Riders who use one motorcycle for the road and for gravel tracks need one helmet for both. On the road they want a quiet, dry, closed face and relief from low sun. On the trail they want shade from above, room to breathe at walking pace, and less air in cold rain. They want a dual-sport helmet: a full-face helmet with a peak and a clear shield. Everything that the rider works in use, including the chin strap's fastening, must be workable in gloves. Glare must be dimmed while riding, without carrying or changing any part.

The helmet is sold in the middle of the market. The maker is a plastics moulder with assembly and sewing benches. Its large moulds cannot release a side wall that turns inward toward the opening, and hand work is limited to one hour a helmet.

| Subject | Target or limit |
|---|---|
| Volume | 40,000 a year in this shell size |
| Head | 570 to 580 mm round |
| Mass | 1,700 g at most |
| Outside size | fits a luggage box of 400 x 300 x 300 mm |
| Approval | ECE 22.06 |
| Chin strap | at least 20 mm wide; holds 2 kN |
| Release of the strap | 30 N at most, with 150 N hanging on it |
| Adjustment at each fastening | at least 15 mm |
| Clear shield | stays put in at least three positions |
| Dimming of glare | one movement of a gloved hand, 20 N at most |
| Factory cost | 70 euros at most |

The designer's answer:

Three loads shape this helmet. A blow has to be spread and then absorbed over a crushing distance. The strap has to hold 2 kN through every piece from one side of the shell to the other. The third is small but constant: gloved fingers on shield, vents, glare control and buckle.

**A shell that leaves its mould**

I weigh a hand-laid fibre shell against a moulded one. Fibre would be lighter. But at half an hour of laying and trimming, 40,000 shells take 20,000 hours and half of the hour allowed per helmet. With the 70 euro limit, that decides for injection-moulded polycarbonate, nominally 4 mm thick and painted. The sides fall straight to the rim, because the moulds cannot release a tuck. The chin and nape do turn in, so the core collapses in segments; slides form the side and rear openings, and small holes are drilled in a jig.

Inside goes expanded polystyrene foam, steam-moulded as a crown liner, main liner, chin liner and two cheek blocks. The cavity is about 600 mm round at the brow. Lining and cloth take 6 mm of radius, so 600 − 2π × 6 leaves 562 mm, and a 570 to 580 mm head squeezes the padding by 1 to 3 mm. The crown lining, cheek pads and collar are soft foam under cloth, sewn to the lining's strips and sheets, and snap out for washing.

**Dimming the sun without stopping**

A spare tinted shield must be carried and changed, which the brief rules out. A shield that darkens by itself reacts slowly and costs more. I choose a second, smoked visor between shell and liner. It costs foam room: at the temples its pocket leaves 106.4 − 82.3 = 24 mm of foam.

The visor is a 2 mm polycarbonate ellipsoid of revolution about its own pivot axis, so it slides along its own surface and needs only a thin pocket. A red nylon slider under the left rim drives it through an acetal rocker. The slider moves 20 mm; arms of 46 and 30 mm and a 20 mm crank turn that into 20 × 30/46/20 = 0.65 rad, roughly 37°, and the exact geometry gives 39°. A cable would need a return spring or a second cable. An O-ring in each carrier brakes the visor at any height.

**One pair of screws for shield and peak**

The peak could have its own side screws, but that means two more screws and two more inserts. I put shield and peak on one M5 screw a side. The screw must clamp the peak and leave the shield free, so an acetal bush 2.75 mm long passes through the 2.2 mm shield and leaves 0.55 mm of play. An O-ring of 2 mm cord in a 1.5 mm gap brakes each ear. A sprung arm on the acetal base plate drops into four notches over 48° of travel.

The base plate also carries the visor's spigot, 20 mm below the screw. The spigot passes through the shell, so the plate cannot turn. From the middle of the helmet, the stack is 121 to the plate's seat, 3 for the plate, 4.25 for the bush, 2.5 for the peak, 1.2 for the rosette and 3 for the screw's head, with 0.35 of gaps: 135.3 mm a side. The luggage box allows 150, so I can stack these pieces instead of sinking them into the foam.

The peak is 2.5 mm ABS, moulded and painted, with a third screw on the crown against turning. It ends about 200 mm ahead of the side screws. The box would allow some 40 mm more, but that adds wind load and mass.

**The strap and its ratchet**

Two D-rings are the lightest and cheapest fastening, but threading webbing through them in gloves is slow. I take a toothed tongue in a sprung ratchet. Eight teeth at 3 mm pitch give 7 × 3 = 21 mm of adjustment. A steel slide on the right strap sets the basic length once.

The strap is 22 mm wide. At 2 kN, the anchor is worst at its rivet holes. Its leg bends inward by 28°, so 2,000 × sin 28° = 940 N acts sideways, 10 mm from the rivets. The section modulus is (30 − 2 × 5.2) × 2²/6 = 13 mm³, and the stress about 720 MPa, plus 45 MPa from the straight pull. Soft C45 would yield, so the 2 mm anchor is hardened after stamping, to a yield strength above that sum. The buckle base is made the same way.

The tongue is metal-injection-moulded stainless steel 420, since its teeth and steering prow are hard to stamp. The lever is die-cast zinc. One tooth bears on it over about 10 × 1.2 mm, so the pressure is 2,000/12 = 167 MPa, too much for a moulded plastic.

Pull acts about 3.4 mm below the lever's pin and draws the pawl in. The 150 N hangs in a loop, so each side carries only part of it, say 100 N. Release then needs 100 × 3.4/33.5 = 10 N, plus up to 8 N for the spring and some 7 N for friction at the tooth.

**Air, rain and edges**

Air enters at chin, brow and two top scoops, passes holes and grooves in the foam, and leaves at the rear and sides. The chin shutter and scoop slides each move 6 mm; the brow inlets and the meshes at the chin's sides stay open. Covers, scoops and exhaust are moulded ASA, which stands sunlight unpainted. Pegs place them and glue holds them. The meshes are pierced aluminium. Seal, bottom trim and breath guard are moulded EPDM, whose small undercuts strip off the core. The shut shield squeezes the seal's lip by about 0.6 mm.

Rivets, washers, inserts, O-rings, lining snaps and small screws are bought. Flat fabrics, felts and stiffeners are cut on steel-rule dies, which are cheap at this volume.

**Building from the inside out**

Inserts and the chin, side and rear meshes go into the painted shell first. The visor goes in with its carriers, and the base plates' spigots are pushed through the shell into them. Then come the crown, main and chin liners. The strap set is sewn and built on the bench and riveted in before the slider's drive and the cheek blocks cover its anchors. Seal, breath guard, trim and lining follow, then the vents. The shield, bushes, peak and screws go on last, so they also come off first for replacement.

**Check against the brief**

The model that follows does not yet have the change I ask for under ECE 22.06, which holds up its release.

- Volume: not shown. Nearly every shaped piece has a mould or die, but machine and bench hours for 40,000 a year must be added up.
- Head: met by the sum above; fit to be tried on heads.
- Mass: missed. It is 1,796 g with polystyrene liners, 96 g over. The moulded shell, second visor and steel buckle are the price of cost and glove use. I see no cheap way to lose 96 g without thinning what protects the head, and the change below adds some grams: will the buyer accept a heavier helmet, or pay for a fibre shell?
- Outside size: met, 358 x 271 x 270 mm.
- ECE 22.06: missed as drawn, and to be tested once changed. Foam is about 20 mm at the brow's corners and thinner in the ear hollows. The limit on head injury, HIC 2,880 at 8.2 m/s, allows an even stop at (2,880 × 9.81/8.2)^(2/3) = 228 g. That takes 8.2²/(2 × 228 × 9.81) = 0.015 m, while 20 mm of polystyrene crushes by only about 13 mm. So the visor, still round about its pivot axis, the shell and the shield must move outward at those corners, clear of the peak, to make room for more foam. Drop tests must set how much. The shell is about 2.8 mm under the recesses for shield and trim, and thinner on the meshes' ledges.
- Strap width: met, 22 mm.
- Strap load of 2 kN: to be tested. With their heads sunk into the 4 mm wall, two 5 mm rivets would bear on as little as 3.35 mm of shell: 2,000/(2 × 5 × 3.35) = 60 MPa, close to polycarbonate's yield. So the shell thickens outward to 5.35 mm under the rivets' heads, for 2,000/(2 × 5 × 5.35) = 37 MPa. The seal rises over them, about 0.9 mm clear of the shut shield's edge. This is still the joint I trust least; if it tears, a third rivet must share the load.
- Release: to be tested. I estimate 23 to 29 N, with little to spare; above 30 N, the lever must be longer.
- Adjustment: met, 21 mm.
- Shield: met, four positions.
- Dimming: one movement, met; force to be tested, estimated at 8 N and 12 N over the click.
- Cost: not costed; parts, tools and labour must be summed against the 70 euros. The moulded shell, shared side screws and die-cut flat pieces serve it.
- Hand work: not timed; a trial build must be held against the hour. The moulded shell and the pegged, glued covers serve it.
- Gloves: to be tried on every control. The scoop slides' ribs stand only about 1 mm proud; if gloves slip, they must be higher.
- Road and trail: the peak gives shade, and closing chin and scoops cuts the air. Quiet, dryness and breathing air are not shown and need rides at road speed, at walking pace and in rain; if the open inlets leak, they need shutters.

Other weak spots are tight clearances, about 1.5 mm between visor and liner and 0.6 mm between carriers and shell; the shield's ear cones, which thin to about 1.7 mm outside the field of view; and the visor's snaps, whose release by hand needs a trial. Before release, the clearances need a tolerance sum and the cones a strength check.

design.py (build123d, millimetres) builds the pieces and their assembly, and ends with product, the parts list, where each made piece names the folder of its shop programs. Its other words: bodies: what moves as one, the first standing still; joins: how the copies of a body hold; joints: a tree, each at 0 in the pose drawn; after: joints that move first; holds_by: the pair that keeps a setting, or hand, or load; stops: copies that meet at the end of a range; loops: pins that close a linkage; followers: pushed along until they touch; springs: their two ends; order: each copy with the way it comes from, and how far; show: about six seconds of the product at work; comes_out: pulls right out; along: threaded on before the wire is fixed; slings: cloth or cord fast to two bodies; in_place: wound, tied or threaded where it sits; limbs: a latch, tab or flap that bends as part of its piece; yearly: how many are made in a year; spec: the ratings, loads, sizes and flows of such a product. Part 1 of 3:

FILE: design.py
import math
from functools import cache

from build123d import *

CUT, KEEP, ON = Mode.SUBTRACT, Mode.INTERSECT, (Align.CENTER, Align.CENTER, Align.MIN)
TILT = 20  # standing on its rim, the helmet leans back so far from the head's axis
HEAD = Plane(Rot(0, TILT, 0))  # the frame of the head, and of the shell's mould
GLUE = 0.1

# Bodies are rows of (height, front, widest place, rear, half width, fullness of the front, fullness of the rear).
SHELL = [  # the sides fall straight to the rim, so that one core draws out
    (-70, -136, -20, 136, 122.5, 0.56, 0.6), (-45, -154, -20, 135.7, 122.2, 0.44, 0.6), (-20, -166, -20, 135.4, 121.9, 0.34, 0.6),
    (5, -173, -20, 135.1, 121.6, 0.26, 0.6), (28, -175, -20, 134.8, 121.3, 0.23, 0.6), (55, -164, -20, 134.5, 120.9, 0.31, 0.6),
    (85, -156, -20, 134.1, 120.5, 0.39, 0.6), (115, -149, -20, 133.7, 120.1, 0.46, 0.6), (143, -144, -20, 133.4, 119.7, 0.51, 0.6),
    (168, -139, -20, 132, 115, 0.54, 0.6), (190, -130, -20, 126, 106, 0.55, 0.6), (209, -118, -20, 113, 92, 0.55, 0.6),
    (225, -102, -22, 86, 74, 0.55, 0.59), (237, -84, -25, 48, 53, 0.55, 0.58), (245, -63, -29, 8, 31, 0.55, 0.56), (247, -44, -32, -20, 10, 0.55, 0.55)]
# Reliefs on the shell are placed by height and by turn, in degrees from the rear round the left side.
FACET = [  # under the spoiler's edge and behind the diagonal crease: turn, the crease's height, the bevel's foot, its depth outside and inside, the depth half way down, the lower end
    (0, 168, 148, 9, 9, 7.5, 84), (10, 167, 146, 9, 9, 7.5, 84), (18.5, 165, 141, 8.5, 8.5, 6.5, 83), (21.5, 162, 138, 8, 8, 6, 83), (27.5, 149, 128, 6.5, 6, 4.5, 82),
    (33, 133, 116, 4.4, 3.2, 3, 82), (37, 118, 104, 2.9, 1.5, 1.6, 80), (41, 101, 92, 1.8, 0.5, 0.9, 74), (46, 86, 81, -0.8, -1, -1, 66)]
RIDGE = [  # between the nape's step and the ridge that runs down to the side vent: turn, the step's height and rise, the rise half way up, the ridge's height and rise
    (0, 48, 2.2, 3, 90, 3.4), (10, 48, 2.2, 3, 90, 3.4), (19, 48, 2.2, 2.8, 89.5, 3.4), (26, 46, 2, 2.4, 88.5, 3.4), (32, 42.5, 1.8, 1.8, 87.5, 3.2),
    (36.5, 41, 1.5, 1.2, 87.5, 3), (38.5, 40, 1.3, 1, 86, 2.8), (43, 38.5, 0.8, 0.5, 75, 2), (47, 37, 0.2, 0, 68, 0.8), (53, 35, -1.8, -2, 62, -1.5)]
CROWN_CREASE = [(231, 39, -0.5), (220, 32, 1.4), (202, 29.5, 1.6), (183, 26.5, 1.6), (171, 23.5, 1.6), (158, 19.5, 1.6)]  # height, turn and depth, beside the raised middle
CAVITY = [  # for a head of 570 to 580 round
    (-70, -118, -10, 109, 86, 0.5, 0.56), (-25, -140, -10, 108, 85, 0.42, 0.56), (25, -150, -10, 107, 84, 0.38, 0.56), (75, -130, -8, 106, 83, 0.48, 0.56),
    (120, -111, -4, 105, 82.3, 0.55, 0.56), (155, -105, -4, 102, 80.5, 0.55, 0.56), (184, -85, -4, 84, 65, 0.55, 0.56), (205, -50, -4, 48, 40, 0.55, 0.55), (210, -16, -4, 8, 10, 0.55, 0.55)]
WALL, STEP = 4, 1.2  # the shell's wall, and the depth of its recesses
LIP = 1.5  # of the rubber channels

# Outlines seen from the side are corners of (x, z, radius).
PORT = [(-165, 124, 5), (-127, 103, 8), (-123, 83, 13), (-65, 87, 150), (-31, 92, 13), (-8, 142, 9), (-165, 235, 5)]
PORT_EDGE, BEAD, BEAD_HIGH, BROW_HIGH = 2.5, 6, 1.4, 1.9
SEAL_LIP, SQUEEZE = (1, 1.9), 0.6  # the lip that the shut shield folds over
RECESS = [(-175, 120, 3), (-137, 97, 14), (-130, 70, 16), (-42, 78.5, 60), (-1, 104, 3), (7, 124, 8), (-1, 153, 4), (-42, 175, 5), (-42, 194, 3), (-66, 200, 4), (-71, 205, 4), (-175, 240, 3)]
SPUR, SPUR_HIGH = [(-42, 79, 0.5), (40, 87, 2), (-2, 105, 2)], 4.6  # it covers the strap's rivets
BROW = [(-110, 190, 1), (-45.5, 170, 1), (-44, 192, 2), (-67, 197.5, 4), (-72, 202.5, 4), (-110, 213, 1)]
SOLE = [(-175, 10, 1), (-155, 0, 25), (-138, 0, 60), (-108, 10, 90), (-80, 13, 90), (-25, 12, 200), (45, 6, 300), (102, 0, 100), (118, 0, 60), (137, 3.5, 40), (165, 12, 1)]
UNDER = [(260, 12, 1), (260, -150, 1), (-260, -150, 1), (-260, 10, 1)]
TRIM_SOLE, TRIM_SLOTS = 3, [(104 + 2.4 * k, 5.6 + 0.15 * k) for k in range(10)]
TRIM_TOP = [(-175, 10, 1), (-150, 12, 60), (-99, 23, 150), (-60, 28, 100), (-23, 27.5, 2), (-18, 21, 3), (80, 15, 300), (165, 11, 1)]
BAND = [(-175, 10.5, 1), (-150, 12.5, 60), (-99, 23.5, 150), (-60, 28.5, 100), (-23, 28, 100), (80, 32, 300), (136, 43, 100), (180, 47, 1)]

# Vents: (x, z) on the shell, the depth of the mesh's seat, the way the opening is drawn, and the mesh's corners in its own plane.
SIDEWAYS, REARWARD = Vector(0, -1, 0), HEAD.x_dir
VENTS = {
    "chin": ((-118, 40), 2.2, SIDEWAYS, [(-23, -12, 1), (-17, 4, 3), (26, 8, 1), (27, 3, 1)]),
    "side": ((89, 63), 2.5, SIDEWAYS, [(-31, -1, 1), (12, -6, 20), (30, -7, 2), (12, 9, 4), (-31, 3, 1)]),
    "rear": ((156, 155), 1, REARWARD, [(-20, -9.5, 0.5), (10, -1, 5), (15, 4.5, 1), (-4, 3.8, 1.5)]),
    "brow": ((-56, 186), -0.3, SIDEWAYS, [(-17, 0, 1), (15, -9, 1), (14, 4, 1), (-17, 5, 1)])}
MESH_T, MESH_PITCH, MESH_HOLE, LEDGE = 0.4, (4, 2.8), (2.8, 2), 1.5
AIR_D, PEG_D, PEG_L = 8, 3, 2.5  # holes under the vents, and the pegs that place what is glued to the shell

# Shield and peak
PIVOT = (22, 143)
SHIELD_T, SHIELD_GAP, SHIELD_OPEN, NOTCHES = 2.2, 2.6, 48, 4
SHIELD = [(-143.5, 103.5, 0.5), (-136, 98, 14), (-123, 75, 9), (-63, 81, 150), (-28, 88.5, 70), (22, 124, 1), (22, 162.8, 1), (-17, 163.5, 30), (-143.5, 221.5, 1)]
TAB, TAB_T = [(14, 68, 1), (17, 90, 4), (41, 93, 1), (41, 84, 1)], 2.5  # the lift tabs, seen from above along the lower edge
EAR_R, EAR_FLAT, LEAN = 20, 25, 0.7  # the ear, its flat, and the draft of flats that stand along a mould's pull
PLATE_Y, PLATE_T, PLATE_R = 121, 3, 17  # base plate
EAR_Y = PLATE_Y + PLATE_T + 0.4
DETENT_D, DETENT_AT, NOTCH, ARM_L, ARM_W, ARM_GAP = 4, -50, 1, 19, 3, 2.4  # detent
DETENT_R = EAR_R + DETENT_D / 2 - NOTCH
ARM_AT = DETENT_R - DETENT_D / 2 + 0.5 + ARM_W / 2
STOP_D, STOP_R, STOP_AT = 6, 17.5, 19
BUSH_D, BUSH_L, BUSH_FLANGE, BUSH_T = 12, 2.75, 20, 1.5
EAR_RING, GROOVE = (16, 2), (2.7, 1.1)  # the O-ring that brakes each ear, and its groove
PEAK_T, PEAK_Y = 2.5, PLATE_Y + PLATE_T + BUSH_L + BUSH_T + 0.15
PEAK = [  # rows of (x, ridge, the roof's step as y and z, the shoulder as y and z, the wing's tuck, the top of its flat)
    (-195, 247.5, 20, 243.5, 58, 228, 0, 140), (-155, 252, 32, 246.5, 73, 229.5, 0, 145), (-115, 256, 40, 249, 85, 223, 0, 150), (-75, 259.5, 45, 249.3, 92, 220.5, 0, 158),
    (-40, 262, 46, 251, 91, 224, 0, 160), (-10, 263, 45, 255.5, 87, 227, 0, 162), (15, 260, 41, 253, 86, 224, 0, 163), (40, 253, 34, 246.5, 86, 215, 0, 160),
    (60, 244, 30, 240, 86, 204, 0, 150), (85, 230, 28, 226.5, 84, 190, 9, 140)]
SPINE = [(-182, 247.5), (-27, 270.4), (14, 262.6), (52, 248.4), (80, 233)]
SLIT = [(-184, -40, 0.5), (-184, -41.5, 0.5), (-146, -47, 30), (-104, -47, 3), (-96, -42, 1), (-110, -36, 1), (-112, -26, 1.5), (-141, -26, 1.5), (-147, -42, 1)]  # stepped, beside the spine; seen along the head's axis
PEAK_EDGE = [(-181, 290, 1), (-180, 248, 2), (-152, 229, 25), (-75, 217, 25), (-11, 165, 6), (18, 116, 4), (33, 113, 4), (75, 147, 1), (120, 150, 1), (120, 290, 1)]
PEAK_BACK = [(-27, 280, 1), (-40, 238, 2), (-15, 226, 20), (56, 177, 12), (76, 144, 1), (130, 144, 1), (130, 280, 1)]
PEAK_TAIL = [(-135, -72, 1), (-92, -52, 5), (-58, -38, 20), (-32, -21, 30), (-13, -6, 4)]  # half of it, seen along the head's axis
TOP_SCREW, TOP_SEAT, TOP_FACE = -57, 246, 251.3  # in the head's frame
ROSETTE_D, ROSETTE_T, ROSETTE_PCD, ROSETTE_HOLES, ROSETTE_HOLE = 20.5, 1.2, 16.5, 12, 1.4
SCREW_D, SCREW_PITCH, SCREW_L, SCREW_HEAD, SCREW_H, CROSS_DEEP = 5, 0.8, 17, 13.5, 3, 1.5  # M5
SCREW_CLEAR, ROSETTE_Y = 5.5, PEAK_Y + PEAK_T + 0.2
CROSS = [(r * math.cos(k * math.pi / 4), r * math.sin(k * math.pi / 4)) for k, r in enumerate((4.8, 1.7) * 4)]

# Sun visor
SUN_PIVOT = (22, 123)
SUN_R, SUN_HALF, SUN_T, SUN_FLAT = 115.5, 111, 2, 108.3
SUN = [(-110, 150, 1), (-90, 112, 2), (-6, 111, 6), (2, 114.5, 6), (29, 114.5, 2), (29, 131.5, 2), (8, 131.5, 6), (-2, 150, 20), (-110, 222, 1)]
SUN_FRONT = Plane((SUN_PIVOT[0], 0, SUN_PIVOT[1]), (0, -1, 0), Vector(-1, 0, 0).rotate(Axis.Y, -4))
NOSE_RELIEF = [(-29, -12, 1), (0, 11, 15), (29, -12, 1)]  # seen from the front
SPIGOT_D, HUB_D, HUB_Y, KEY, BARB = 8.2, 11.4, 107.4, (15, 4), 0.6  # each fork snaps over a hub, and a key in its slit turns it
CARRIER_Y, CARRIER_T, HUB_RING, GLAND = 111.1, 2, (8, 1.5), (10.5, 2.1)  # an O-ring in each carrier brakes it on its spigot
CRANK_R, CRANK_AT, CRANK_D, SUN_UP, STROKE = 20, 116, 4.4, 39, 20
CRANK = Vector(SUN_PIVOT) + Vector(-CRANK_R, 0).rotate(Axis.Z, CRANK_AT)
ROCKER_AT, ROCKER_Y, ROCKER_T, ROCKER_W, ROCKER_HUB, ROCKER_SWING, POST_D = (28, 75), 107.4, 2.6, 11, (107, 114.4), 25.6, 7
DRIVE_PIN, DRIVE_D = (10, 32.3), 8  # the rocker's round end, in the slider's notch
SLIDER_Y, SLIDER_T, LUGS, LUG_D = 107, 3.5, [(-24, 20), (14, 20)], 6
SLIDER = [(-33, 16, 1), (-29, 10, 3), (-7, 8.5, 5), (10, 7.5, 1), (11, 16, 2), (18, 16, 2), (18, 35, 1), (2, 35, 1), (2, 28, 0.5), (-1, 28, 0.5), (-1, 24, 0.5), (-29, 24, 3)]
GRIP = [(0.1, -19.5, -14.5, 2.6), (1.1, -22, -12, 6), (3.5, -25, -9.5, 8.8), (8, -29, -6, 10.4), (13.5, -33, -1, 10.6)]  # rows of (height, front, rear, width)
GRIP_CORE, SCALLOPS = [(-31.5, 12.3, 1), (-17, -0.5, 4), (-4, 12.3, 1)], [(-9.4, 1.3), (-6.1, 5.4)]
FINGER, CLICK_AT, CLICK = (3, 18), (-19, 29.4), 1.1  # the slider's spring finger clicks behind a pin when the visor is up
GUIDE_Y, GUIDE_T, GUIDE_PEGS = SLIDER_Y - 0.2, 2, [(-56, 23), (-38, 23)]
GUIDE_SCREW, GUIDE_SCREW_AT = (2.9, 9.5), (-47, 23.7)  # under the trim
GUIDE = [(-60, 20, 2), (-33, 14, 10), (43, 14, 3), (43, 42, 10), (34, 82, 5), (21, 82, 5), (19, 40, 5), (-33, 39, 5), (-42, 27, 5), (-60, 27, 2)]
GUIDE_RIBS = [GUIDE_PEGS, [GUIDE_PEGS[1], (-31, 36)], [(-31, 36), (-8, 36)], [(40.5, 20), (40.5, 40)]]

# Chin cover, scoops, exhaust and breath guard
COVER_T, NOSE_X, NOSE_Z, NOSE_LEAN, NOSE_T = 2, -168, 42, 5, 2
COVER = [(-200, 144, 1), (-136, 79, 30), (-124, 68, 6), (-100, 64.5, 2), (-94, 57, 1), (-200, 43, 1)]
COVER_TIP = [(56, 58, 1), (39, 32, 30), (13, 13, 3)]  # half of it, seen from the front
COVER_BROW = [(-166.5, 79.2, 0.5), (-150, 74, 40), (-110, 68.5, 1), (-110, 120, 1), (-166.5, 120, 1)]
ROOF = [(-179.5, 0), (-177.5, 13), (-131, 56)], 70, (35, 29)  # half of the brow seen from above, its level, and its run and rise
WING = [(172, 59.5, 2.4), (166, 59.5, 3.4), (161, 59.5, 4.4), (150, 60, 4.2), (135, 60.5, 3)]  # turn, height and rise of its ridge
NOSE = [  # half rings of (y, z, depth) seen from the front: the face, the creases and the foot
    [(14.2, 23.5, 0), (14.2, 36, 0), (14.5, 60, 0), (13.5, 72, 0), (8, 74, 0)],
    [(15, 12, 9.5), (24, 34, 9), (44.5, 61.3, 19.8), (26, 76.5, 13), (10, 82, 5.5)],
    [(34, 0, 34), (46, 28, 34), (54, 61.5, 34), (40, 80, 34), (11, 84, 34)]]
NOSE_ROOM = [
    [(12.5, 25, 2), (12.5, 36, 2), (12.5, 60, 2), (12.5, 71.8, 2), (7, 72.3, 2)],
    [(13, 20, 7), (20, 34.5, 9.5), (41, 61, 21.5), (23, 79, 13.5), (12, 85, 7.8)],
    [(15, 16, 34), (22, 33, 34), (45, 61, 34), (26, 90, 34), (13, 106, 34)]]
DIMPLE, DIMPLE_DEEP = [(24, 44, 0.6), (38.5, 61.5, 0.8), (31.5, 69, 0.8), (30.5, 62, 1)], 1
KNOB, KNOB_Z, SHUTTER, SHUTTER_T, SHUT = (9, 31), 48.5, (24.2, 39.6), 1.8, 6
INLETS = [(y, z) for y in (-8.9, 8.9) for z in (36.5, 48.5, 60.5)]
INLET, RUNNER = (4, 5), (1.2, 32, 3.1)  # two runners on the shutter's back bear on the shell
COVER_PEGS = [(-40, 66), (40, 66)]
FILTER, FILTER_T = (18, 34), 3
SCOOP_AT, SCOOP_FLAT, SCOOP_PEGS = (34, 221.5), 0.9, [(24, -19), (3, 21)]
SCOOP = [(-35, 15, -3.8), (-12.5, -18, -0.3), (32, -27.5, -4), (23.5, 10, -0.9), (16, 23, -1.8), (-8, 26, -1.2)]  # the hood's foot and its top, on the shell's tangent plane
HOOD, HOOD_TOP, HOOD_T = [(-24, 8), (-8, -14.5), (22, -18), (15.5, 6), (11, 15), (-9, 17)], 3.5, 1.6
MOUTH = [(-26, 13.5, 0.8), (-10, 20, 1), (-10.5, 22.5, 1), (-27, 16, 0.8)]  # the inlet, in the facet toward the peak
THUMB, THUMB_FLANGE, THUMB_AT, SKEW, SCOOP_SHUT, AIR_AT = (14, 21), 1.5, 6, 18, 6, (-10.5, 0)  # the ribbed slide, open, and the port that it covers
FELT_T, FELT_SQUEEZE, FELT_HOLE = 1.5, 0.25, 5.5  # the felt that seals and brakes it
EXHAUST_FRAME = Plane(Pos(108, 0, 217) * Rot(0, 32, 0))
EXHAUST = [(-37, -0.9, -1.2, 4), (-12, 2.1, 1, 13), (18, 4.3, 2.9, 19), (54, 6.4, 5, 23)]  # rows of (along, ridge, shoulder, half width)
EXHAUST_END, KICK = 149, [(42, 2.4, 15), (50, 3.8, 13), (57, 5.6, 7), (62, 4.8, 1.5)]  # the upright rear edge, and rows of (along, top, half width) of the tail
EXHAUST_PEGS = [(-14, 0), (15, 0)]
GUARD_FACE, GUARD_T, GUARD_FOOT = -WALL - 2 * GLUE - LIP, 2, 69
GUARD = [(-160, 124, 1), (-114.5, 119, 0.6), (-113, 102, 30), (-108, 92, 20), (-98, 85, 2), (-99, GUARD_FOOT, 2), (-160, GUARD_FOOT, 1)]
GUARD_DOME = [(z, front, -20, 60, half, 0.22, 0.55) for z, front, half in ((64, -152, 100), (78, -148.5, 99), (91, -139, 95), (102, -132.5, 86), (111, -130, 76), (117, -120, 62), (121, -108, 50))]
GUARD_BAND = [(95, 60, 1), (95, 88, 1), (43, 89, 12), (29, 104, 15), (10, 108.5, 30)]  # half of it, seen from the front
GUARD_SLOT, GUARD_SLOT_AT = (10, 3.5), (12, 107)
PLUG_SEAT, PLUG_T = Plane((-137, 0, GUARD_FOOT), (0, -1, 0), Vector(-1, 0, 0).rotate(Axis.Y, 35)), 2.5  # the guard's two barbed tabs plug into the chin liner
PLUG = [(16, 2, 0.3), (16, -7, 0.3), (15.2, -7.3, 0.3), (17.5, -13, 1), (22.5, -13, 1), (24.8, -7.3, 0.3), (24, -7, 0.3), (24, 2, 0.3)]

# Liners (from LINER to STRAP_WAY in the head's frame)
TEMPLE, EAR_TOP, EAR_BACK, CROWN_SPLIT, NECK_Z = 106.4, 98, 33, 188, 23
LINER = [(-170, 157, 3), (-58, 136, 8), (-49, EAR_TOP, 5), (EAR_BACK, EAR_TOP, 3), (EAR_BACK + 2, 37.2, 3), (170, 86.3, 3), (170, 270, 3), (-170, 270, 3)]
POCKET = [(-200, -150, 3), (4, -150, 3), (4, -107, 3), (-29, -106, 8), (-50, -88, 30), (-69, -50, 60), (-78, 0, 100)]
AIR_WAYS = [(-40, -42), (45, -40)]  # grooves lead from each scoop and each rear vent to a bore over the crown pad's window
PAD_WINDOW = [(-66, 6, 8), (70, 6, 8), (45, 50, 12), (-48, 59, 12)]
CHEEK = [(-89.5, -8.1, 3), (EAR_BACK + 2, 37.2, 3), (EAR_BACK, EAR_TOP, 3), (-49, EAR_TOP, 3), (-51, 69, 12), (-106, 37, 4)]
STRAP_WAY = [(-130, 104, 1), (-110.5, 104, 1), (-110.5, 82, 5), (-92, 56, 10), (-88.5, 49, 2), (-50, 49, 1), (-50, -40, 1), (-130, -40, 1)]  # from the front
DRIVE_POCKETS = [([(-63, 5, 3), (50, 5, 3), (50, 28, 3), (-63, 29, 3)], 100.5), ([(-63, 5, 3), (65, 5, 3), (65, 55, 3), (46, 55, 3), (46, 120, 3), (8, 120, 3), (7, 43, 3), (-63, 41, 3)], 104)]  # outline and floor
PAD_SEAT = Plane(HEAD.location * Pos(-12, -83.5) * Rot(0, 0, -12) * Plane.XZ.location)  # the left cheek block's inner face
CHIN_LINER = [(-200, NECK_Z, 3), (-88, NECK_Z, 4), (-88, 67, 4), (-200, 70, 3)]

PAD_T, CLOTH_T, SPACER_T, BACKING_T = 5, 1, 3, 1
SNAP_HEAD, SNAP_HOLE, SNAP_FLANGE, SOCKET = 5.2, 5.5, (16, 1), (9, 7)
CHEEK_PAD = [(-77, -3, 12), (-31, 13, 11), (-31, 43, 4), (-1, 43, 11), (-1, 95, 12), (-58, 95, 13), (-60, 57, 15), (-91, 38, 12)], 16, 9  # outline on its seat, thickness and edge radius
CHEEK_SNAPS = [(-68, 12), (-60, 42), (-22, 76)]
EAR_CLOTH = [(-1, 50, 2), (10, 48, 4), (10, 30, 3), (43, 41, 3), (43, EAR_TOP - 1, 3), (-1, EAR_TOP - 1, 3)]  # it lines the ear's hollow, behind the pad
NECK_SEAT, NECK_SNAPS = Plane.XY.offset(NECK_Z), [(-66, -82), (-66, 82), (77, -76), (77, 76)]
NECK_ROLL = [(139, 0, 85), (122, -64, 85), (50, -101, 150), (-30, -101, 200), (-90, -91, 13.5), (-84, -61, 13.5), (-25, -71, 170), (44, -71, 120), (96, -45, 55), (108, 0, 55)], 12.5, 11  # half of it
NECK_PLATE = [(140, 0, 85), (123, -64, 85), (50, -110, 150), (-45, -117, 150), (-128, -68, 110), (-154, 0, 45)]  # half of its outside
NECK_HOLE = [(123, 0, 55), (108, -48, 55), (44, -84, 100), (-24, -84, 130), (-100, -58, 60), (-134, 0, 40)]  # as wide as the liners, so that the head meets only the soft roll
SLIDER_WAY = [(58, -101, 20), (-66, -101, 20)]  # the plate's left edge
CURTAIN = [(-154, 0, 45), (-128, 66, 90), (-92, 89, 4), (-92, 45, 40), (-102, 0, 60)]  # seen from above
BROW_SLOPE = Vector(LINER[1][0] - LINER[0][0], 0, LINER[1][1] - LINER[0][1])
BROW_SEAT = Plane(HEAD.location * Plane((LINER[1][0], 0, LINER[1][1]), BROW_SLOPE, BROW_SLOPE.cross(-SIDEWAYS)).location)  # the liner's underside at the brow
BROW_STRIP, BROW_SNAPS = [(-72, 0, 100), (-55, -60, 90), (-8, -94, 3), (-8, -65, 3), (-38, -40, 65), (-50, 0, 60)], [(-51, -38), (-51, 38)]  # its edge stays behind the crown pad's face
HEADBAND = [(-54, 135.3, 1), (-46, EAR_TOP, 5), (EAR_BACK, EAR_TOP, 3), (EAR_BACK + 2, 37.7, 3), (110, 65, 1), (110, 104.5, 1)]  # the cloth round temples and nape, in the head's frame
HEADBAND_REAR, HEADBAND_ARCS = 99.5, [(64, 55, 2), (126, 52, 22)]  # radius, angle and the straight after it, from the nape forward

# Strap and buckle (its x runs along the tongue, its z away from the chin)
RIVET_AT, RIVET_D, RIVET_PITCH, RIVET_RISE, RIVET_GRIP, WASHER_T, STEEL_T, STEEL_R = (6, 94), 5, 14, 1.35, 9, 1, 2, 3  # the shell rises under the rivets' heads
ANCHOR_HEAD, ANCHOR_NECK, ANCHOR_BEND, ANCHOR_SLOT, ANCHOR_CORNER = 7.5, 9, 28, 28, 4
STRAP_W, STRAP_T, SLOT, BAR, EYE_W = 22, 1.5, (4, 23.5), 6, 30
LOOP_R, LOOP_TURN, LAP, LEFT_L, TAIL_L, TAIL_TURN, STRAP_R = 4.1, 30, 30, 70, 26, 100, 8
SLIDE_SLOT, SLIDE_BAR, SLIDE_RIM, SLIDE_T, SLIDE_AT = (6.5, 23.5), 5, 4.5, 3, 27  # the right strap is set to length in a slide

WEAVE, WEAVE_R, WEAVE_GAP = 55, (3.1, 5.1), 1.1
STRAP_DIP, BUCKLE_TILT, RISE = 25, 45, 48
FLAP_W, FLAP_T, FLAP_AT, PULL_W, PULL_T, PULL_L, PULL_R, PULL_HANG = 36, 3, 45, 10, 1.5, 17, 2.5, 135
CHANNEL, CHEEK_H, CHEEKS, BASE_SLOT = 22, 17, (-31, 14.5), -42  # the cheeks guard the lever's heel
PINS = [(0, 9, 4), (9.5, 9.9, 3)]  # x, z and diameter of the lever's pin and of its stop
PIN_H, PIN_D, PIN_L = *PINS[0][1:], CHANNEL + 2 * STEEL_T
TONGUE_W, TONGUE_T, TONGUE_TIP, TONGUE_SLOT, TOOTH, TOOTH_W, TEETH, PAWL, FLANK = 16, 2.6, -39, 21.5, (3, 1.4), 10, 8, -11, 0.3
PROW = [(-FLANK, TOOTH_W / 2), (-2.5, TOOTH_W / 2), (-6, 3)]  # half of the leading tooth, from its flank; it steers the teeth in between the lever's collars
BACKLASH, OVERRUN = 0.5, 0.5  # from the tooth to the pawl, and from the tongue's shoulder to the base: the pawl needs both to swing out
LEVER_L, LEVER_W, LEVER_LIFT, COLLAR_R, SPRING_ROOM = 35, 21.5, 16, PIN_H - TONGUE_T - 0.2, 11  # its collars hold the tongue down
PULL_AT = (1.5 - LEVER_L, 11.2)
LEVER = [(0, 12, 0.3), (-17, 12, 8), (-LEVER_L, 12.4, 0.8), (-LEVER_L, 10.2, 0.8), (-17, 9.2, 8), (PAWL + BACKLASH - 1.5, 9.2, 1), (PAWL + BACKLASH + 0.1, 2.34, 0.3), (PAWL + 2.5, 4, 2), (0, 4, 0.3)]
BRIDGE = [(-12, 0, 0.3), (-9.2, 2.9, 0.3), (-6.4, 5.3, 0.5), (-6.4, 6.6, 0.3), (-12, 9.6, 0.3)]  # what is left between the collars: the pawl's back and the spring's seat
COIL_R, COIL_WIRE, COIL_PITCH, COIL_LEGS, LEG_RISE = 3.3, 1.4, 1.55, (8, 9.5), (20, 40.6)  # the lever's leg, then the stop's
COIL_TURNS, COIL_PRELOAD = 5 + sum(LEG_RISE) / 360, 30


def outline(corners, grow=0.0):
    """A face through corners (x, y, radius), moved outward by grow."""
    points = [Vector(c[:2]) for c in corners]
    sides = list(zip(points, points[1:] + points[:1]))
    hand = math.copysign(1, sum(a.cross(b).Z for a, b in sides))
    out = [(b - a).normalized().cross(Vector(0, 0, hand)) for a, b in sides]
    arcs = []
    for p, c, m, n in zip(points, corners, out[-1:] + out, out):
        convex = math.copysign(1, m.cross(n).Z * hand)
        r = max(c[2] + convex * grow, min(c[2], 0.5))
        centre = p + (m + n) * ((grow - convex * r) / (1 + m.dot(n)))
        arcs.append([centre + way.normalized() * convex * r for way in (m, m + n, n)])
    return Face(Wire([e for a, b in zip(arcs, arcs[1:] + arcs[:1]) for e in (Edge.make_three_point_arc(*a), Edge.make_line(a[2], b[0]))]))


def tapered(corners, plane, *levels, way=None):
    """The outline drawn from its plane through levels of (distance, grow)."""
    return Solid.make_loft([Pos((way or plane.z_dir) * far) * (plane * outline(corners, grow).outer_wire()) for far, grow in levels], ruled=True)


def across(corners, grow=0.0, draft=0.0):
    """A side outline drawn through the whole helmet, widening by draft toward both sides."""
    if draft:
        return tapered(corners, Plane.XZ, (-160, grow + draft), (0, grow), (160, grow + draft))
    return Solid.extrude(Plane.XZ.offset(160) * outline(corners, grow), (0, 320, 0))


def mirrored(corners):
    """A half outline, with its mirror image across y = 0."""
    return corners + [(x, -y, r) for x, y, r in corners[::-1] if y]


def upright(corners):
    """A half outline seen from the front, with its mirror image."""
    return corners + [(-y, z, r) for y, z, r in corners[::-1]]


def both(shape):
    return [shape, shape.mirror(Plane.XZ)]


def flip(v):
    return Vector(v.X, -v.Y, v.Z)


def flipped(plane):
    return Plane(flip(plane.origin), flip(plane.x_dir), flip(plane.z_dir))


def on_both_sides(planes):
    return [*planes, *map(flipped, planes)]


def turned_over(plane, thick):
    """The places of a flat piece on the left and on the right."""
    return [plane.location, flipped(plane.offset(thick)).location * Rot(180, 0, 0)]


def rod(plane, d, start, end):
    return Solid.make_cylinder(d / 2, end - start, plane.offset(start))


def left(spot, y=0.0):
    """The plane at a side spot (x, z), y out on the left, with its normal outward."""
    return Plane((spot[0], -y, spot[1]), (1, 0, 0), SIDEWAYS)


def between(rows, s):
    """The row at s, from 0 to 1, on a smooth curve along the rows."""
    k = min(max(int(s * (len(rows) - 1)), 0), len(rows) - 2)
    t = s * (len(rows) - 1) - k
    beyond = lambda a, b: [2 * u - v for u, v in zip(a, b)]
    near = [beyond(rows[0], rows[1]), *rows, beyond(rows[-1], rows[-2])][k:k + 4]
    weights = [(1 - t) ** 3, 3 * t ** 3 - 6 * t * t + 4, 3 * (t + t * t - t ** 3) + 1, t ** 3]
    return [sum(w * v for w, v in zip(weights, column)) / 6 for column in zip(*near)]


def on_section(row, turn):
    """A point of a row's section; turn runs from 0 on the left over the front, the right and the rear to 4."""
    z, front, mid, rear, half, nose, tail = row
    t = 1 - abs(turn % 2 - 1)
    end, flank, tip = (front, 0.55, nose) if turn % 4 < 2 else (rear, tail, tail)
    a, b, c, d = (1 - t) ** 3, 3 * t * (1 - t) ** 2, 3 * t * t * (1 - t), t ** 3
    return Vector(mid + (end - mid) * (b * flank + c + d), half * (a + b + c * tip) * (1 if 1 < turn % 4 < 3 else -1), z)


def body(rows, out, count=30):
    """The loft through rows, with its skin moved outward by out."""
    wires = []
    for k in range(count + 1):
        under, row, over = (between(rows, (k + d) / count) for d in (-0.1, 0, 0.1))
        points = []
        for turn in (i / 8 for i in range(33)):
            normal = (on_section(over, turn) - on_section(under, turn)).cross(on_section(row, turn + 0.001) - on_section(row, turn - 0.001))
            points.append(on_section(row, turn) + normal.normalized() * out)
        if k in (0, count):
            points = [Vector(p.X, p.Y, points[0].Z) for p in points]
        halves = [(points[i:i + 17], Vector(points[i + 1].X - points[i].X, 0, 0)) for i in (0, 16)]
        wires.append(Wire([Edge.make_spline(half, [way, -way], parameters=list(range(17)), scale=False) for half, way in halves]))
    return Solid.make_loft(wires)


@cache
def hull(out):
    return HEAD * body(SHELL, out)


@cache
def cavity(out):
    return HEAD * body(CAVITY, out, 20)


def seat(solid, start, way):
    """The tangent plane where a line from start along way first meets the solid."""
    point, normal = solid.find_intersection_points(Axis(start, way))[0]
    return Plane(point, Vector(0, 0, 1).cross(normal), normal)


def faceted(*rings):
    """The ruled solid through rings of points."""
    return Solid.make_loft([Wire.make_polygon(ring) for ring in rings], ruled=True)


def stations(rows, count):
    return [between(rows, k / count) for k in range(count + 1)]


def round_the_rear(rows):
    return stations([(-turn, *rest) for turn, *rest in rows[:0:-1]] + rows, 36)


@cache
def radial(turn, z):
    """The level way out from the upright axis, and the hull's tangent plane there."""
    way = Vector(1, 0, 0).rotate(Axis.Z, -turn)
    return way, seat(hull(0), way * 300 + Vector(0, 0.01, z), -way)


def relief(sections, out, back):
    """A loft through sections of five (turn, height, rise over the hull): a bevel, an arc and a bevel. It is closed back further out."""
    wires = []
    for section in sections:
        spots = [(*radial(turn, z), rise + out) for turn, z, rise in section]
        a, b, c, d, e = (plane.origin + way * (rise / way.dot(plane.z_dir)) for way, plane, rise in spots)
        a, e = a + (a - b).normalized() * 3, e + (e - d).normalized() * 3
        corners = [d, e, e + spots[-1][0] * back, a + spots[0][0] * back, a, b]
        wires.append(Wire([Edge.make_bezier(b, c * 2 - (b + d) / 2, d), *map(Edge.make_line, corners, corners[1:])]))
    return Solid.make_loft(wires)


@cache
def spoiled(out):
    """The hull less the facet that leaves the spoiler's edge and the diagonal crease; inside it is shallower, so that the core draws out."""
    return hull(out) - relief([[(t, top, max(-deep[1], 0)), (t, foot, -deep[out < 0]), (t, (foot + end) / 2, -half), (t, end, 1), (t, end - 2, 2)]
                               for t, top, foot, *deep, half, end in round_the_rear(FACET)], out, 25)


@cache
def ridge(out):
    return relief([[(t, step - 6, low - 4), (t, step, low), (t, (step + top) / 2, half), (t, top, high), (t, top + 11, -3.3)] for t, step, low, half, top, high in round_the_rear(RIDGE)], out, -20)


def crown_crease():
    return relief([[(t, z, max(-deep, 0)), (t + 1.2, z, -deep), (t + 4, z, -deep / 2), (t + 7, z, 0.6), (t + 8, z, 1.2)] for z, t, deep in stations(CROWN_CREASE, 12)], 0, 15)


def on_shell(spot, out=0):
    return seat(spoiled(out), left(spot, 200).origin, -SIDEWAYS)


# ---- Shell and meshes

@cache
def mesh_seat(name):
    spot, deep, *_ = VENTS[name]
    return on_shell(spot).offset(-deep)


def vent_opening(name):
    """The flat seat of a mesh and the window in it, on both sides."""
    way, corners = VENTS[name][2:]
    plane = mesh_seat(name)
    return both(tapered(corners, plane, (0, 0.5), (12, 1.2), way=way) + tapered(corners, plane, (-12, -LEDGE - 0.4), (1, -LEDGE), way=way))


def under(plane, spots):
    """Copies of a plane, where lines down from spots on it meet the shell."""
    return [Plane(seat(hull(0), plane.from_local_coords((*spot, 20)), -plane.z_dir).origin, plane.x_dir, plane.z_dir) for spot in spots]


@cache
def scoop_plane():
    return on_shell(SCOOP_AT)


@cache
def air_holes():
    """Under the scoop, the exhaust and the chin cover: left ones, then those in the middle."""
    return [*under(scoop_plane(), [AIR_AT]), seat(hull(0), EXHAUST_FRAME.from_local_coords((32, -10, 20)), -EXHAUST_FRAME.z_dir),
            *(seat(hull(0), (-200, 0, KNOB_Z + dz), (1, 0, 0)) for dz in (-8, 8))]


@cache
def peg_places():
    return {"scoop": under(scoop_plane(), SCOOP_PEGS), "exhaust": under(EXHAUST_FRAME, EXHAUST_PEGS), "cover": under(NOSE_FACE, COVER_PEGS), "guide": under(left((0, 0), 130), GUIDE_PEGS)}


def pegs(name):
    return [Solid.make_cone(PEG_D / 2 - 0.06, PEG_D / 2 + 0.1, 14, plane.offset(-PEG_L)) for plane in peg_places()[name]]


@cache
def rivet_plane():
    """Under the heads of the left anchor's rivets; its x points down the head's axis."""
    wall = on_shell(RIVET_AT).offset(RIVET_RISE)
    return Plane(wall.origin, (-HEAD.z_dir).project_to_plane(Plane((0, 0, 0), z_dir=wall.z_dir)), wall.z_dir)


def rivet_seats():
    return [Plane(rivet_plane().location * Pos(0, side * RIVET_PITCH / 2)) for side in (-1, 1)]


def rivet_flat(*levels):
    return tapered(skewed(2 * RIVET_D, RIVET_PITCH + 2 * RIVET_D, r=RIVET_D - 0.2, skew=0), rivet_plane(), *levels)


@cache
def guide_screw_seat():
    """The top of the countersunk screw that holds the slider's guide; the trim covers it."""
    return left(GUIDE_SCREW_AT, -on_shell(GUIDE_SCREW_AT).origin.Y - STEP - 0.5)


def drilled():
    """Plane and diameter of each hole that is drilled in the moulded shell."""
    places = peg_places()
    sides = [*((p, AIR_D) for p in (*air_holes()[:2], on_shell(VENTS["brow"][0]))), *((p, RIVET_D + 0.2) for p in rivet_seats()), *((p, PEG_D + 0.1) for p in places["scoop"])]
    return [*sides, *((flipped(p), d) for p, d in sides), *((p, AIR_D) for p in air_holes()[2:]), *((p, PEG_D + 0.1) for name in ("exhaust", "cover", "guide") for p in places[name])]


@cache
def shell_outside():
    top = Plane(HEAD * Pos(TOP_SCREW, 0, TOP_SEAT))
    with BuildPart() as outside:
        add(spoiled(0))
        add(across(RECESS, draft=2) - hull(-STEP), mode=CUT)
        add(across(BAND + UNDER, draft=2) - hull(-STEP), mode=CUT)
        add([across(PORT, PORT_EDGE, 2), *both(crown_crease())], mode=CUT)
        add(ridge(0))
        add(both(tapered(VENTS["side"][3], mesh_seat("side"), (-4, 5), (0, 3.5), (6, 2), way=SIDEWAYS) & (Pos(1.4, 0, 0) * hull(0.4))))
        add([opening for name in ("chin", "side", "rear") for opening in vent_opening(name)], mode=CUT)
        add([boss for spot in (PIVOT, SUN_PIVOT) for boss in both(Solid.make_cone(9, 6.5, 4, left(spot, PLATE_Y - 4)))] + [Solid.make_cone(9, 6, 4, top.offset(-4))])
        add([*both(rod(left(PIVOT), 6, 100, 130)), *both(rod(left(SUN_PIVOT), SPIGOT_D + 0.1, 100, 130)), rod(top, 5, -10, 5)], mode=CUT)  # for M5 and M4 inserts
        add(both(rivet_flat((-3.5, 0), (0, -0.2))))
        add(both(rod(scoop_plane(), 40, -SCOOP_FLAT, 2)), mode=CUT)
        add([rod(guide_screw_seat(), GUIDE_SCREW[0] + 0.3, -8, 0), rod(guide_screw_seat(), 2 * GUIDE_SCREW[0], 0, 3), Solid.make_cone(GUIDE_SCREW[0], 0.3, GUIDE_SCREW[0] - 0.3, guide_screw_seat().reverse())], mode=CUT)
    return outside.part


@cache
def shell_room():
    return spoiled(-WALL) + ridge(-WALL) + across(SOLE + UNDER, TRIM_SOLE)


def make_shell():
    with BuildPart() as shell:
        add(shell_outside())
        add(shell_room(), mode=CUT)
        add([rod(plane, d, -8, 3) for plane, d in drilled()], mode=CUT)
    return shell.part


def mesh_holes(name):
    """The centres of the diamonds that lie wholly within a mesh."""
    field = outline(VENTS[name][3], -0.65)
    spots = [((i + j % 2 / 2) * MESH_PITCH[0], j * MESH_PITCH[1] / 2) for i in range(-9, 9) for j in range(-9, 9)]
    return [(x, y) for x, y in spots if all(field.is_inside(p) for p in diamond(x, y))]


def diamond(x, y):
    w, h = MESH_HOLE[0] / 2, MESH_HOLE[1] / 2
    return [(x - w, y), (x, y - h), (x + w, y), (x, y + h)]


def make_mesh(name):
    with BuildPart() as mesh:
        with BuildSketch():
            add(outline(VENTS[name][3]))
            with Locations(mesh_holes(name)):
                Polygon(*diamond(0, 0), align=None, mode=CUT)
        extrude(amount=MESH_T, dir=(0, 0, 1))
    return mesh.part


# ---- Rubber

def make_seal():
    with BuildPart() as seal:
        add([hull(1) & across(RECESS, -0.2, 2), hull(BEAD_HIGH) & across(PORT, BEAD), hull(BROW_HIGH) & across(BROW, -0.6)])
        add((hull(SHIELD_GAP + SQUEEZE) + ear_pads(EAR_Y + SQUEEZE)) & (across(PORT, SEAL_LIP[1]) - across(PORT, SEAL_LIP[0])))  # the lip rises with the shield toward its ears
        add((hull(SPUR_HIGH) & across(SPUR)) - hull(GLUE))
        add(hull(GLUE - STEP) - across(PORT, PORT_EDGE - GLUE, 2) - (hull(-WALL - GLUE) & across(PORT, BEAD + 2)), mode=CUT)
        add([across(PORT), hull(-WALL - GLUE - LIP), *vent_opening("brow")], mode=CUT)
        add(both(rivet_flat((-2.5, 0.2), (0.5, 0.1), (1.6, -2))), mode=CUT)
    return seal.part


def make_trim():
    with BuildPart() as trim:
        add(hull(0.5) & across(TRIM_TOP + UNDER))
        add(across(SOLE + UNDER, TRIM_SOLE + 1.5) - hull(-0.6), mode=CUT)
        add(hull(GLUE - STEP) - across(SOLE + UNDER, TRIM_SOLE - GLUE) - (hull(-WALL - GLUE) & across(SOLE + UNDER, TRIM_SOLE + 5)), mode=CUT)
        add([across(SOLE + UNDER), hull(-WALL - GLUE - LIP)], mode=CUT)
        add([Solid.make_box(1.2, 300, 2.6, Plane((x, -150, z))) - hull(-0.1) for x, z in TRIM_SLOTS], mode=CUT)
    return trim.part


def make_guard():
    """A bulged nose on a stepped band that lies against the seal; its foot carries the tabs."""
    with BuildPart() as guard:
        add([body(GUARD_DOME, 0, 14), hull(GUARD_FACE) & tapered(upright(GUARD_BAND), FRONT, (90, 0.6), (160, -0.6))])
        add(across(GUARD), mode=KEEP)
        add(body(GUARD_DOME, -GUARD_T, 14) - Solid.make_box(40, 120, 10, Plane((PLUG_SEAT.origin.X - 34, -60, GUARD_FOOT + PLUG_T - 10))), mode=CUT)
        add(both(tapered(PLUG, PLUG_SEAT, (0, 0), (-PLUG_T, 0))))
        for side in (-1, 1):
            with BuildSketch(FRONT), Locations((side * GUARD_SLOT_AT[0], GUARD_SLOT_AT[1])):
                SlotOverall(*GUARD_SLOT, rotation=90 + side * 20)
            extrude(amount=160, mode=CUT)
    return guard.part


# ---- Shield, base plates and peak

def ear_pads(y):
    """Cones whose flat tops carry the ears; they open toward the rear by LEAN."""
    return both(Solid.make_cone(EAR_FLAT + 25, EAR_FLAT, 20, left(PIVOT, y).rotated((0, 0, -LEAN)).offset(-20)))


@cache
def shield_outline():
    return across(SHIELD) + rod(left(PIVOT), 2 * EAR_R, -160, 160)


def shield_outside():
    start, end = (Vector(x, 0, z) for x, z, _ in SHIELD[2:4])
    edge = Plane(start, end - start, (end - start).cross(Vector(0, 1, 0)))
    with BuildPart() as outside:
        add(hull(SHIELD_GAP + SHIELD_T))
        add(ear_pads(EAR_Y + SHIELD_T))
        add(both(tapered(TAB, edge, (-1, 0), (TAB_T, -0.2))))
        with BuildSketch(left(PIVOT)):
            Circle(BUSH_D / 2 + 0.15)
            with PolarLocations(DETENT_R, NOTCHES, DETENT_AT, SHIELD_OPEN, endpoint=True):
                Circle(DETENT_D / 2 + 0.05)
            SlotArc(Edge.make_circle(STOP_R, start_angle=STOP_AT, end_angle=STOP_AT + SHIELD_OPEN), STOP_D + 0.25)
            SlotArc(Edge.make_circle(EAR_R, start_angle=STOP_AT, end_angle=STOP_AT + SHIELD_OPEN), STOP_D + 0.9)
        extrude(amount=160, both=True, mode=CUT)
    return outside.part


def shield_room():
    return hull(SHIELD_GAP) + ear_pads(EAR_Y)


def make_shield():
    """Drawn shut."""
    with BuildPart() as shield:
        add(shield_outside() & shield_outline())
        add(shield_room(), mode=CUT)
    return shield.part

def make_base_plate():
    """The left one: its back on z = 0, the shield's axis at the origin and the detent's nose on x."""
    spigot = Vector(0, SUN_PIVOT[1] - PIVOT[1]).rotate(Axis.Z, -DETENT_AT)
    length, arm = PLATE_Y - HUB_Y, ARM_AT + ARM_W / 2
    with BuildPart() as plate:
        with BuildSketch():
            Circle(PLATE_R)
            SlotCenterPoint(spigot / 2, spigot, 13)
            add(outline([(0, 0, 1), (arm, 0, 0.5), (arm, ARM_L + 4, 4), (0, ARM_L + 2, 8)]))
            with Locations((arm - ARM_W - ARM_GAP / 2, ARM_L / 2 - 2)):
                SlotOverall(ARM_L + 2, ARM_GAP, rotation=90, mode=CUT)
            with Locations((DETENT_R, 0)):
                Circle(DETENT_D / 2)
            Circle(SCREW_CLEAR / 2, mode=CUT)
        extrude(amount=PLATE_T, dir=(0, 0, 1))
        with BuildSketch(Plane.XY.offset(PLATE_T)):
            with Locations((ARM_AT, ARM_L / 2)):  # beside the ear, the arm stands as high as its nose
                Rectangle(ARM_W, ARM_L)
            Circle(EAR_R + 0.5, mode=CUT)
            with Locations((DETENT_R, 0)):
                Circle(DETENT_D / 2)
            with PolarLocations(STOP_R, 1, STOP_AT - DETENT_AT):
                Circle(STOP_D / 2)
                Circle(STOP_D / 2 - 1.8, mode=CUT)
        extrude(amount=2.6)
        with BuildSketch(Plane.XY.offset(PLATE_T)):
            Circle((sum(EAR_RING) + GROOVE[0]) / 2)
            Circle((sum(EAR_RING) - GROOVE[0]) / 2, mode=CUT)
        extrude(amount=-GROOVE[1], mode=CUT)
        with Locations(spigot - Vector(0, 0, length)):  # the sun visor's pivot, which also keys the plate to the shell
            Cone(SPIGOT_D / 2 - 0.12, SPIGOT_D / 2, length, align=ON)
            Cone(2, 1.8, length + 0.8, align=ON, mode=CUT)
        chamfer(plate.edges().group_by(Axis.Z)[0].sort_by(SortBy.RADIUS)[-1], 0.7)
    return plate.part


def make_bush():
    with BuildPart() as bush:
        with BuildSketch(Plane.XZ):
            Polygon((SCREW_CLEAR / 2, 0), (BUSH_D / 2, 0), (BUSH_D / 2, BUSH_L), (BUSH_FLANGE / 2, BUSH_L), (BUSH_FLANGE / 2, BUSH_L + BUSH_T), (SCREW_CLEAR / 2, BUSH_L + BUSH_T), align=None)
        revolve()
    return bush.part


def peak_body(wall):
    """The roof with its step, shoulders and wings, and the spine on it; wall moves the skin inward."""
    wires = []
    for k in range(19):
        x, ridge, step_y, step_z, shoulder_y, shoulder_z, tuck, flat = between(PEAK, k / 18)
        wing = lambda z: Vector(x, PEAK_Y + PEAK_T - wall - tuck + (PIVOT[1] - z) * math.radians(LEAN), z)
        step, shoulder = Vector(x, step_y - wall / 3, step_z - wall), Vector(x, shoulder_y - wall * 0.7, shoulder_z - wall * 0.75)
        foot, low = step + Vector(0, 2.5, -3), wing(95 - wall)
        half = [Edge.make_line(step, foot), Edge.make_bezier(foot, (foot + shoulder) / 2 + Vector(0, 1, 2), shoulder), Edge.make_bezier(shoulder, wing(flat + 28), wing(flat)), Edge.make_line(wing(flat), low)]
        roof = Edge.make_bezier((x, -step.Y, step.Z), (x, 0, 2 * (ridge - wall) - step.Z), step)
        wires.append(Wire([roof, *half, Edge.make_line(low, (x, -low.Y, low.Z)), *(e.mirror(Plane.XZ) for e in half[::-1])]))
    spine = [Wire.make_polygon([(x, y, z - wall * 1.05 - down) for y, down in ((-9, 0), (9, 0), (41, 20), (-41, 20))]) for x, z in SPINE]
    return Solid.make_loft(wires) + Solid.make_loft(spine, ruled=True)


def peak_outside():
    top = Plane(HEAD * Pos(TOP_SCREW, 0, TOP_FACE))
    with BuildPart() as outside:
        add(peak_body(0))
        add(across(PEAK_BACK) - tapered(mirrored(PEAK_TAIL), HEAD, (150, 2), (300, -2)), mode=CUT)
        add([rod(left(PIVOT), SCREW_CLEAR, -160, 160), *both(tapered(SLIT, HEAD, (180, -0.2), (260, 0.9)))], mode=CUT)
        with Locations(top):
            CounterSinkHole(2.25, 4.55, 12, 90)  # for an ISO 10642 M4
    return outside.part


def peak_room():
    """The tail thins out on the shell."""
    return peak_body(PEAK_T) + (hull(0.3) & rod(Plane(HEAD * Pos(PEAK_TAIL[-1][0], 0, 0)), 70, 200, 260)) - Solid.make_cone(5, 6, 4.5, Plane(HEAD * Pos(TOP_SCREW, 0, TOP_SEAT)))


def make_peak():
    with BuildPart() as peak:
        add(peak_outside() & across(PEAK_EDGE))
        add(peak_room(), mode=CUT)
    return peak.part


def make_rosette():
    with BuildPart() as rosette:
        with BuildSketch():
            Circle(ROSETTE_D / 2)
            Circle(SCREW_CLEAR / 2, mode=CUT)
            with PolarLocations(ROSETTE_PCD / 2, ROSETTE_HOLES):
                Circle(ROSETTE_HOLE / 2, mode=CUT)
        extrude(amount=ROSETTE_T)
    return rosette.part


SCREW_PROFILE = [(SCREW_HEAD / 2, 0), (SCREW_HEAD / 2, SCREW_H - 1.4), (SCREW_HEAD / 2 - 0.6, SCREW_H - 0.6), (SCREW_HEAD / 2 - 1.6, SCREW_H), (0, SCREW_H)]


def make_side_screw():
    with BuildPart() as screw:
        with BuildSketch(Plane.XZ):
            Polygon((0, -SCREW_L), (SCREW_D / 2, -SCREW_L), (SCREW_D / 2, 0), *SCREW_PROFILE, align=None)
        revolve()
        with BuildSketch(Plane.XY.offset(SCREW_H)):
            Polygon(*CROSS, align=None)
        extrude(amount=-CROSS_DEEP, mode=CUT)
    return screw.part


# ---- Sun visor and its drive

def globe(wall, half=None):
    """The sun visor's ellipsoid about its axis, less wall."""
    with BuildPart() as ball:
        with BuildSketch(Plane.XY):
            Ellipse(SUN_R - wall, half or SUN_HALF - wall)
            split(bisect_by=Plane.YZ)
        revolve(axis=Axis.Y)
    return Pos(SUN_PIVOT[0], 0, SUN_PIVOT[1]) * ball.part


def sun_outside():
    throat = HUB_D / 2 - BARB
    with BuildPart() as outside:
        add(globe(0))
        add(tapered(NOSE_RELIEF, SUN_FRONT, (SUN_R - 15, -0.3), (SUN_R + 1, 0.2)), mode=CUT)
        with BuildSketch(left(SUN_PIVOT)):
            Circle(HUB_D / 2 + 0.05)
            SlotCenterPoint((-KEY[0] / 2, 0), (KEY[1] / 2 - KEY[0] - 1, 0), KEY[1] + 0.1)
            Polygon(*((x, y) for x, y, _ in mirrored([(0, -throat, 0), (3.4, -throat, 0), (9, -throat - 2.4, 0)])), align=None)
        extrude(amount=160, both=True, mode=CUT)
    return outside.part


def sun_room():
    return globe(SUN_T) - both(rod(left(SUN_PIVOT, SUN_FLAT).rotated((0, 0, -LEAN)), 60, 0, 10))


def make_sun_visor():
    with BuildPart() as visor:
        add(sun_outside() & across(SUN))
        add(sun_room(), mode=CUT)
    return visor.part


def make_carrier(driven):
    """Its plate's inner face lies on z = 0; the left one has the crank."""
    crank, tip = CRANK - Vector(SUN_PIVOT), Vector(KEY[1] / 2 - KEY[0], 0)
    with BuildPart() as carrier:
        with BuildSketch():
            Circle(HUB_D / 2 + 2.5)
            for arm in (tip, crank)[:1 + driven]:
                SlotCenterPoint(arm / 2, arm, 8)
        extrude(amount=CARRIER_T, dir=(0, 0, 1))
        with Locations((0, 0, CARRIER_T)):
            Cylinder(GLAND[0] / 2 + 1.5, GLAND[1], align=ON)
            Cylinder(GLAND[0] / 2, GLAND[1], align=ON, mode=CUT)
        with BuildSketch():
            Circle(HUB_D / 2)
            SlotCenterPoint(tip / 2, tip, KEY[1])
            with Locations([crank] if driven else [tip]):
                Circle((CRANK_D if driven else KEY[1]) / 2)
        extrude(amount=CARRIER_Y - HUB_Y, dir=(0, 0, -1))
        Cylinder(SPIGOT_D / 2 + 0.08, 20, mode=CUT)
    return carrier.part


def grip_hollow():
    return tapered(GRIP_CORE, Plane.XY, (-5, 0.2), (SLIDER_T / 2, 0), (SLIDER_T + 1, -2.4))


def make_slider():
    """In the side view's x and z, with its inner face on z = 0."""
    with BuildPart() as slider:
        with BuildSketch():
            add(outline(SLIDER))
            with Locations((DRIVE_PIN[0], DRIVE_PIN[1] + 1.7)):
                RectangleRounded(DRIVE_D + 0.2, 20, 2.5, mode=CUT)
            with Locations(CLICK_AT):
                Circle(DETENT_D / 2)
                with Locations((-DETENT_D / 2, 0.4)):
                    RectangleRounded(FINGER[1] + 7, FINGER[0], 0.5, align=(Align.MIN, Align.MAX))
        extrude(amount=SLIDER_T, dir=(0, 0, 1), taper=0.6)
        add(Solid.make_loft([Wire([Edge.make_ellipse((rear - front) / 2, width / 2, Plane.XZ.offset(-z))]).moved(Pos((front + rear) / 2, 0, SLIDER_T / 2)) for z, front, rear, width in GRIP]))
        add(grip_hollow(), mode=CUT)
        with BuildSketch(Plane.XY.offset(SLIDER_T / 2)), Locations(SCALLOPS):
            Circle(1.8)
        extrude(amount=6, both=True, taper=-3, mode=CUT)
        with Locations((1.5, 7.2, 0)), GridLocations(3.5, 0, 3, 1):
            Cone(1.2, 1.3, SLIDER_T, align=ON, mode=CUT)
        with BuildSketch(), Locations(LUGS):
            Circle(LUG_D / 2)
        extrude(amount=-GUIDE_T - 0.4)
        with Locations(LUGS):
            Cylinder(1.15, 20, mode=CUT)  # pilots for 2.9 screws
    return slider.part


def make_rocker():
    """About its post: a round end lies in the slider's notch, and a fork takes the crank's pin."""
    down, up = Vector(DRIVE_PIN) - Vector(ROCKER_AT), CRANK - Vector(ROCKER_AT)
    along = lambda arm, more: arm + arm.normalized() * more
    side = down.normalized().cross(Vector(0, 0, 1))
    with BuildPart() as rocker:
        with BuildSketch():
            Polygon(side * ROCKER_W / 2, down + side * 2, down - side * 2, -side * ROCKER_W / 2, align=None)
            with Locations(down):
                Circle(DRIVE_D / 2)
            SlotCenterPoint(along(up, -2) / 2, along(up, -2), ROCKER_W)
            SlotCenterPoint(along(up, 5), along(up, -2.5), CRANK_D + 0.2, mode=CUT)
        extrude(amount=ROCKER_T, dir=(0, 0, 1))
        with BuildSketch(Plane.XY.offset(ROCKER_T / 2)) as hub:
            Circle(ROCKER_W / 2 + 0.3)
        for end in ROCKER_HUB:
            extrude(hub.sketch, end - ROCKER_Y - ROCKER_T / 2, taper=1)
        Cylinder(POST_D / 2 + 0.12, 20, mode=CUT)
    return rocker.part


def make_guide():
    """A floor with the slider's slots, the click's pin and the rocker's post; pegs place it, a screw holds it, and ribs and post are glued to the shell."""
    back, reach = left((0, 0), GUIDE_Y), DETENT_D - CLICK
    pin = CLICK_AT[0] + STROKE - math.sqrt(DETENT_D ** 2 - reach ** 2) - 0.1, CLICK_AT[1] + reach
    with BuildPart() as guide:
        with BuildSketch(back):
            add(outline(GUIDE))
            with Locations([(x + STROKE / 2, z) for x, z in LUGS]):
                SlotOverall(LUG_D + STROKE + 0.1, LUG_D + 0.25, mode=CUT)
        extrude(amount=GUIDE_T, dir=-SIDEWAYS)
        for start, end in GUIDE_RIBS:
            with BuildSketch(back):
                SlotCenterPoint((Vector(start) + Vector(end)) / 2, end, PEG_D + 0.4)
            extrude(amount=12, taper=0.8)
        with Locations(left(pin, GUIDE_Y)):
            Cone(DETENT_D / 2, DETENT_D / 2 - 0.04, SLIDER_T + 0.5, align=ON)
        with Locations(left(ROCKER_AT, GUIDE_Y)):
            Cone(POST_D / 2, POST_D / 2 - 0.12, 12, align=ON)
        with Locations(left(ROCKER_AT, GUIDE_Y - GUIDE_T)):
            Cone(1.8, 1.6, 7.5, align=ON, mode=CUT)
        with Locations(left(GUIDE_SCREW_AT, GUIDE_Y - GUIDE_T / 2)):
            Cone(3.2, 3, 12, align=ON)
            Cylinder(0.39 * GUIDE_SCREW[0], 30, mode=CUT)
        add(hull(-WALL - GLUE), mode=KEEP)
        add([Solid.make_cone(PEG_D / 2, PEG_D / 2 - 0.06, 4.5, plane.offset(-WALL - 2.5)) for plane in peg_places()["guide"]])
    return guide.part


# ---- Chin cover, scoops and exhaust

FRONT = Plane((0, 0, 0), (0, -1, 0), (-1, 0, 0))
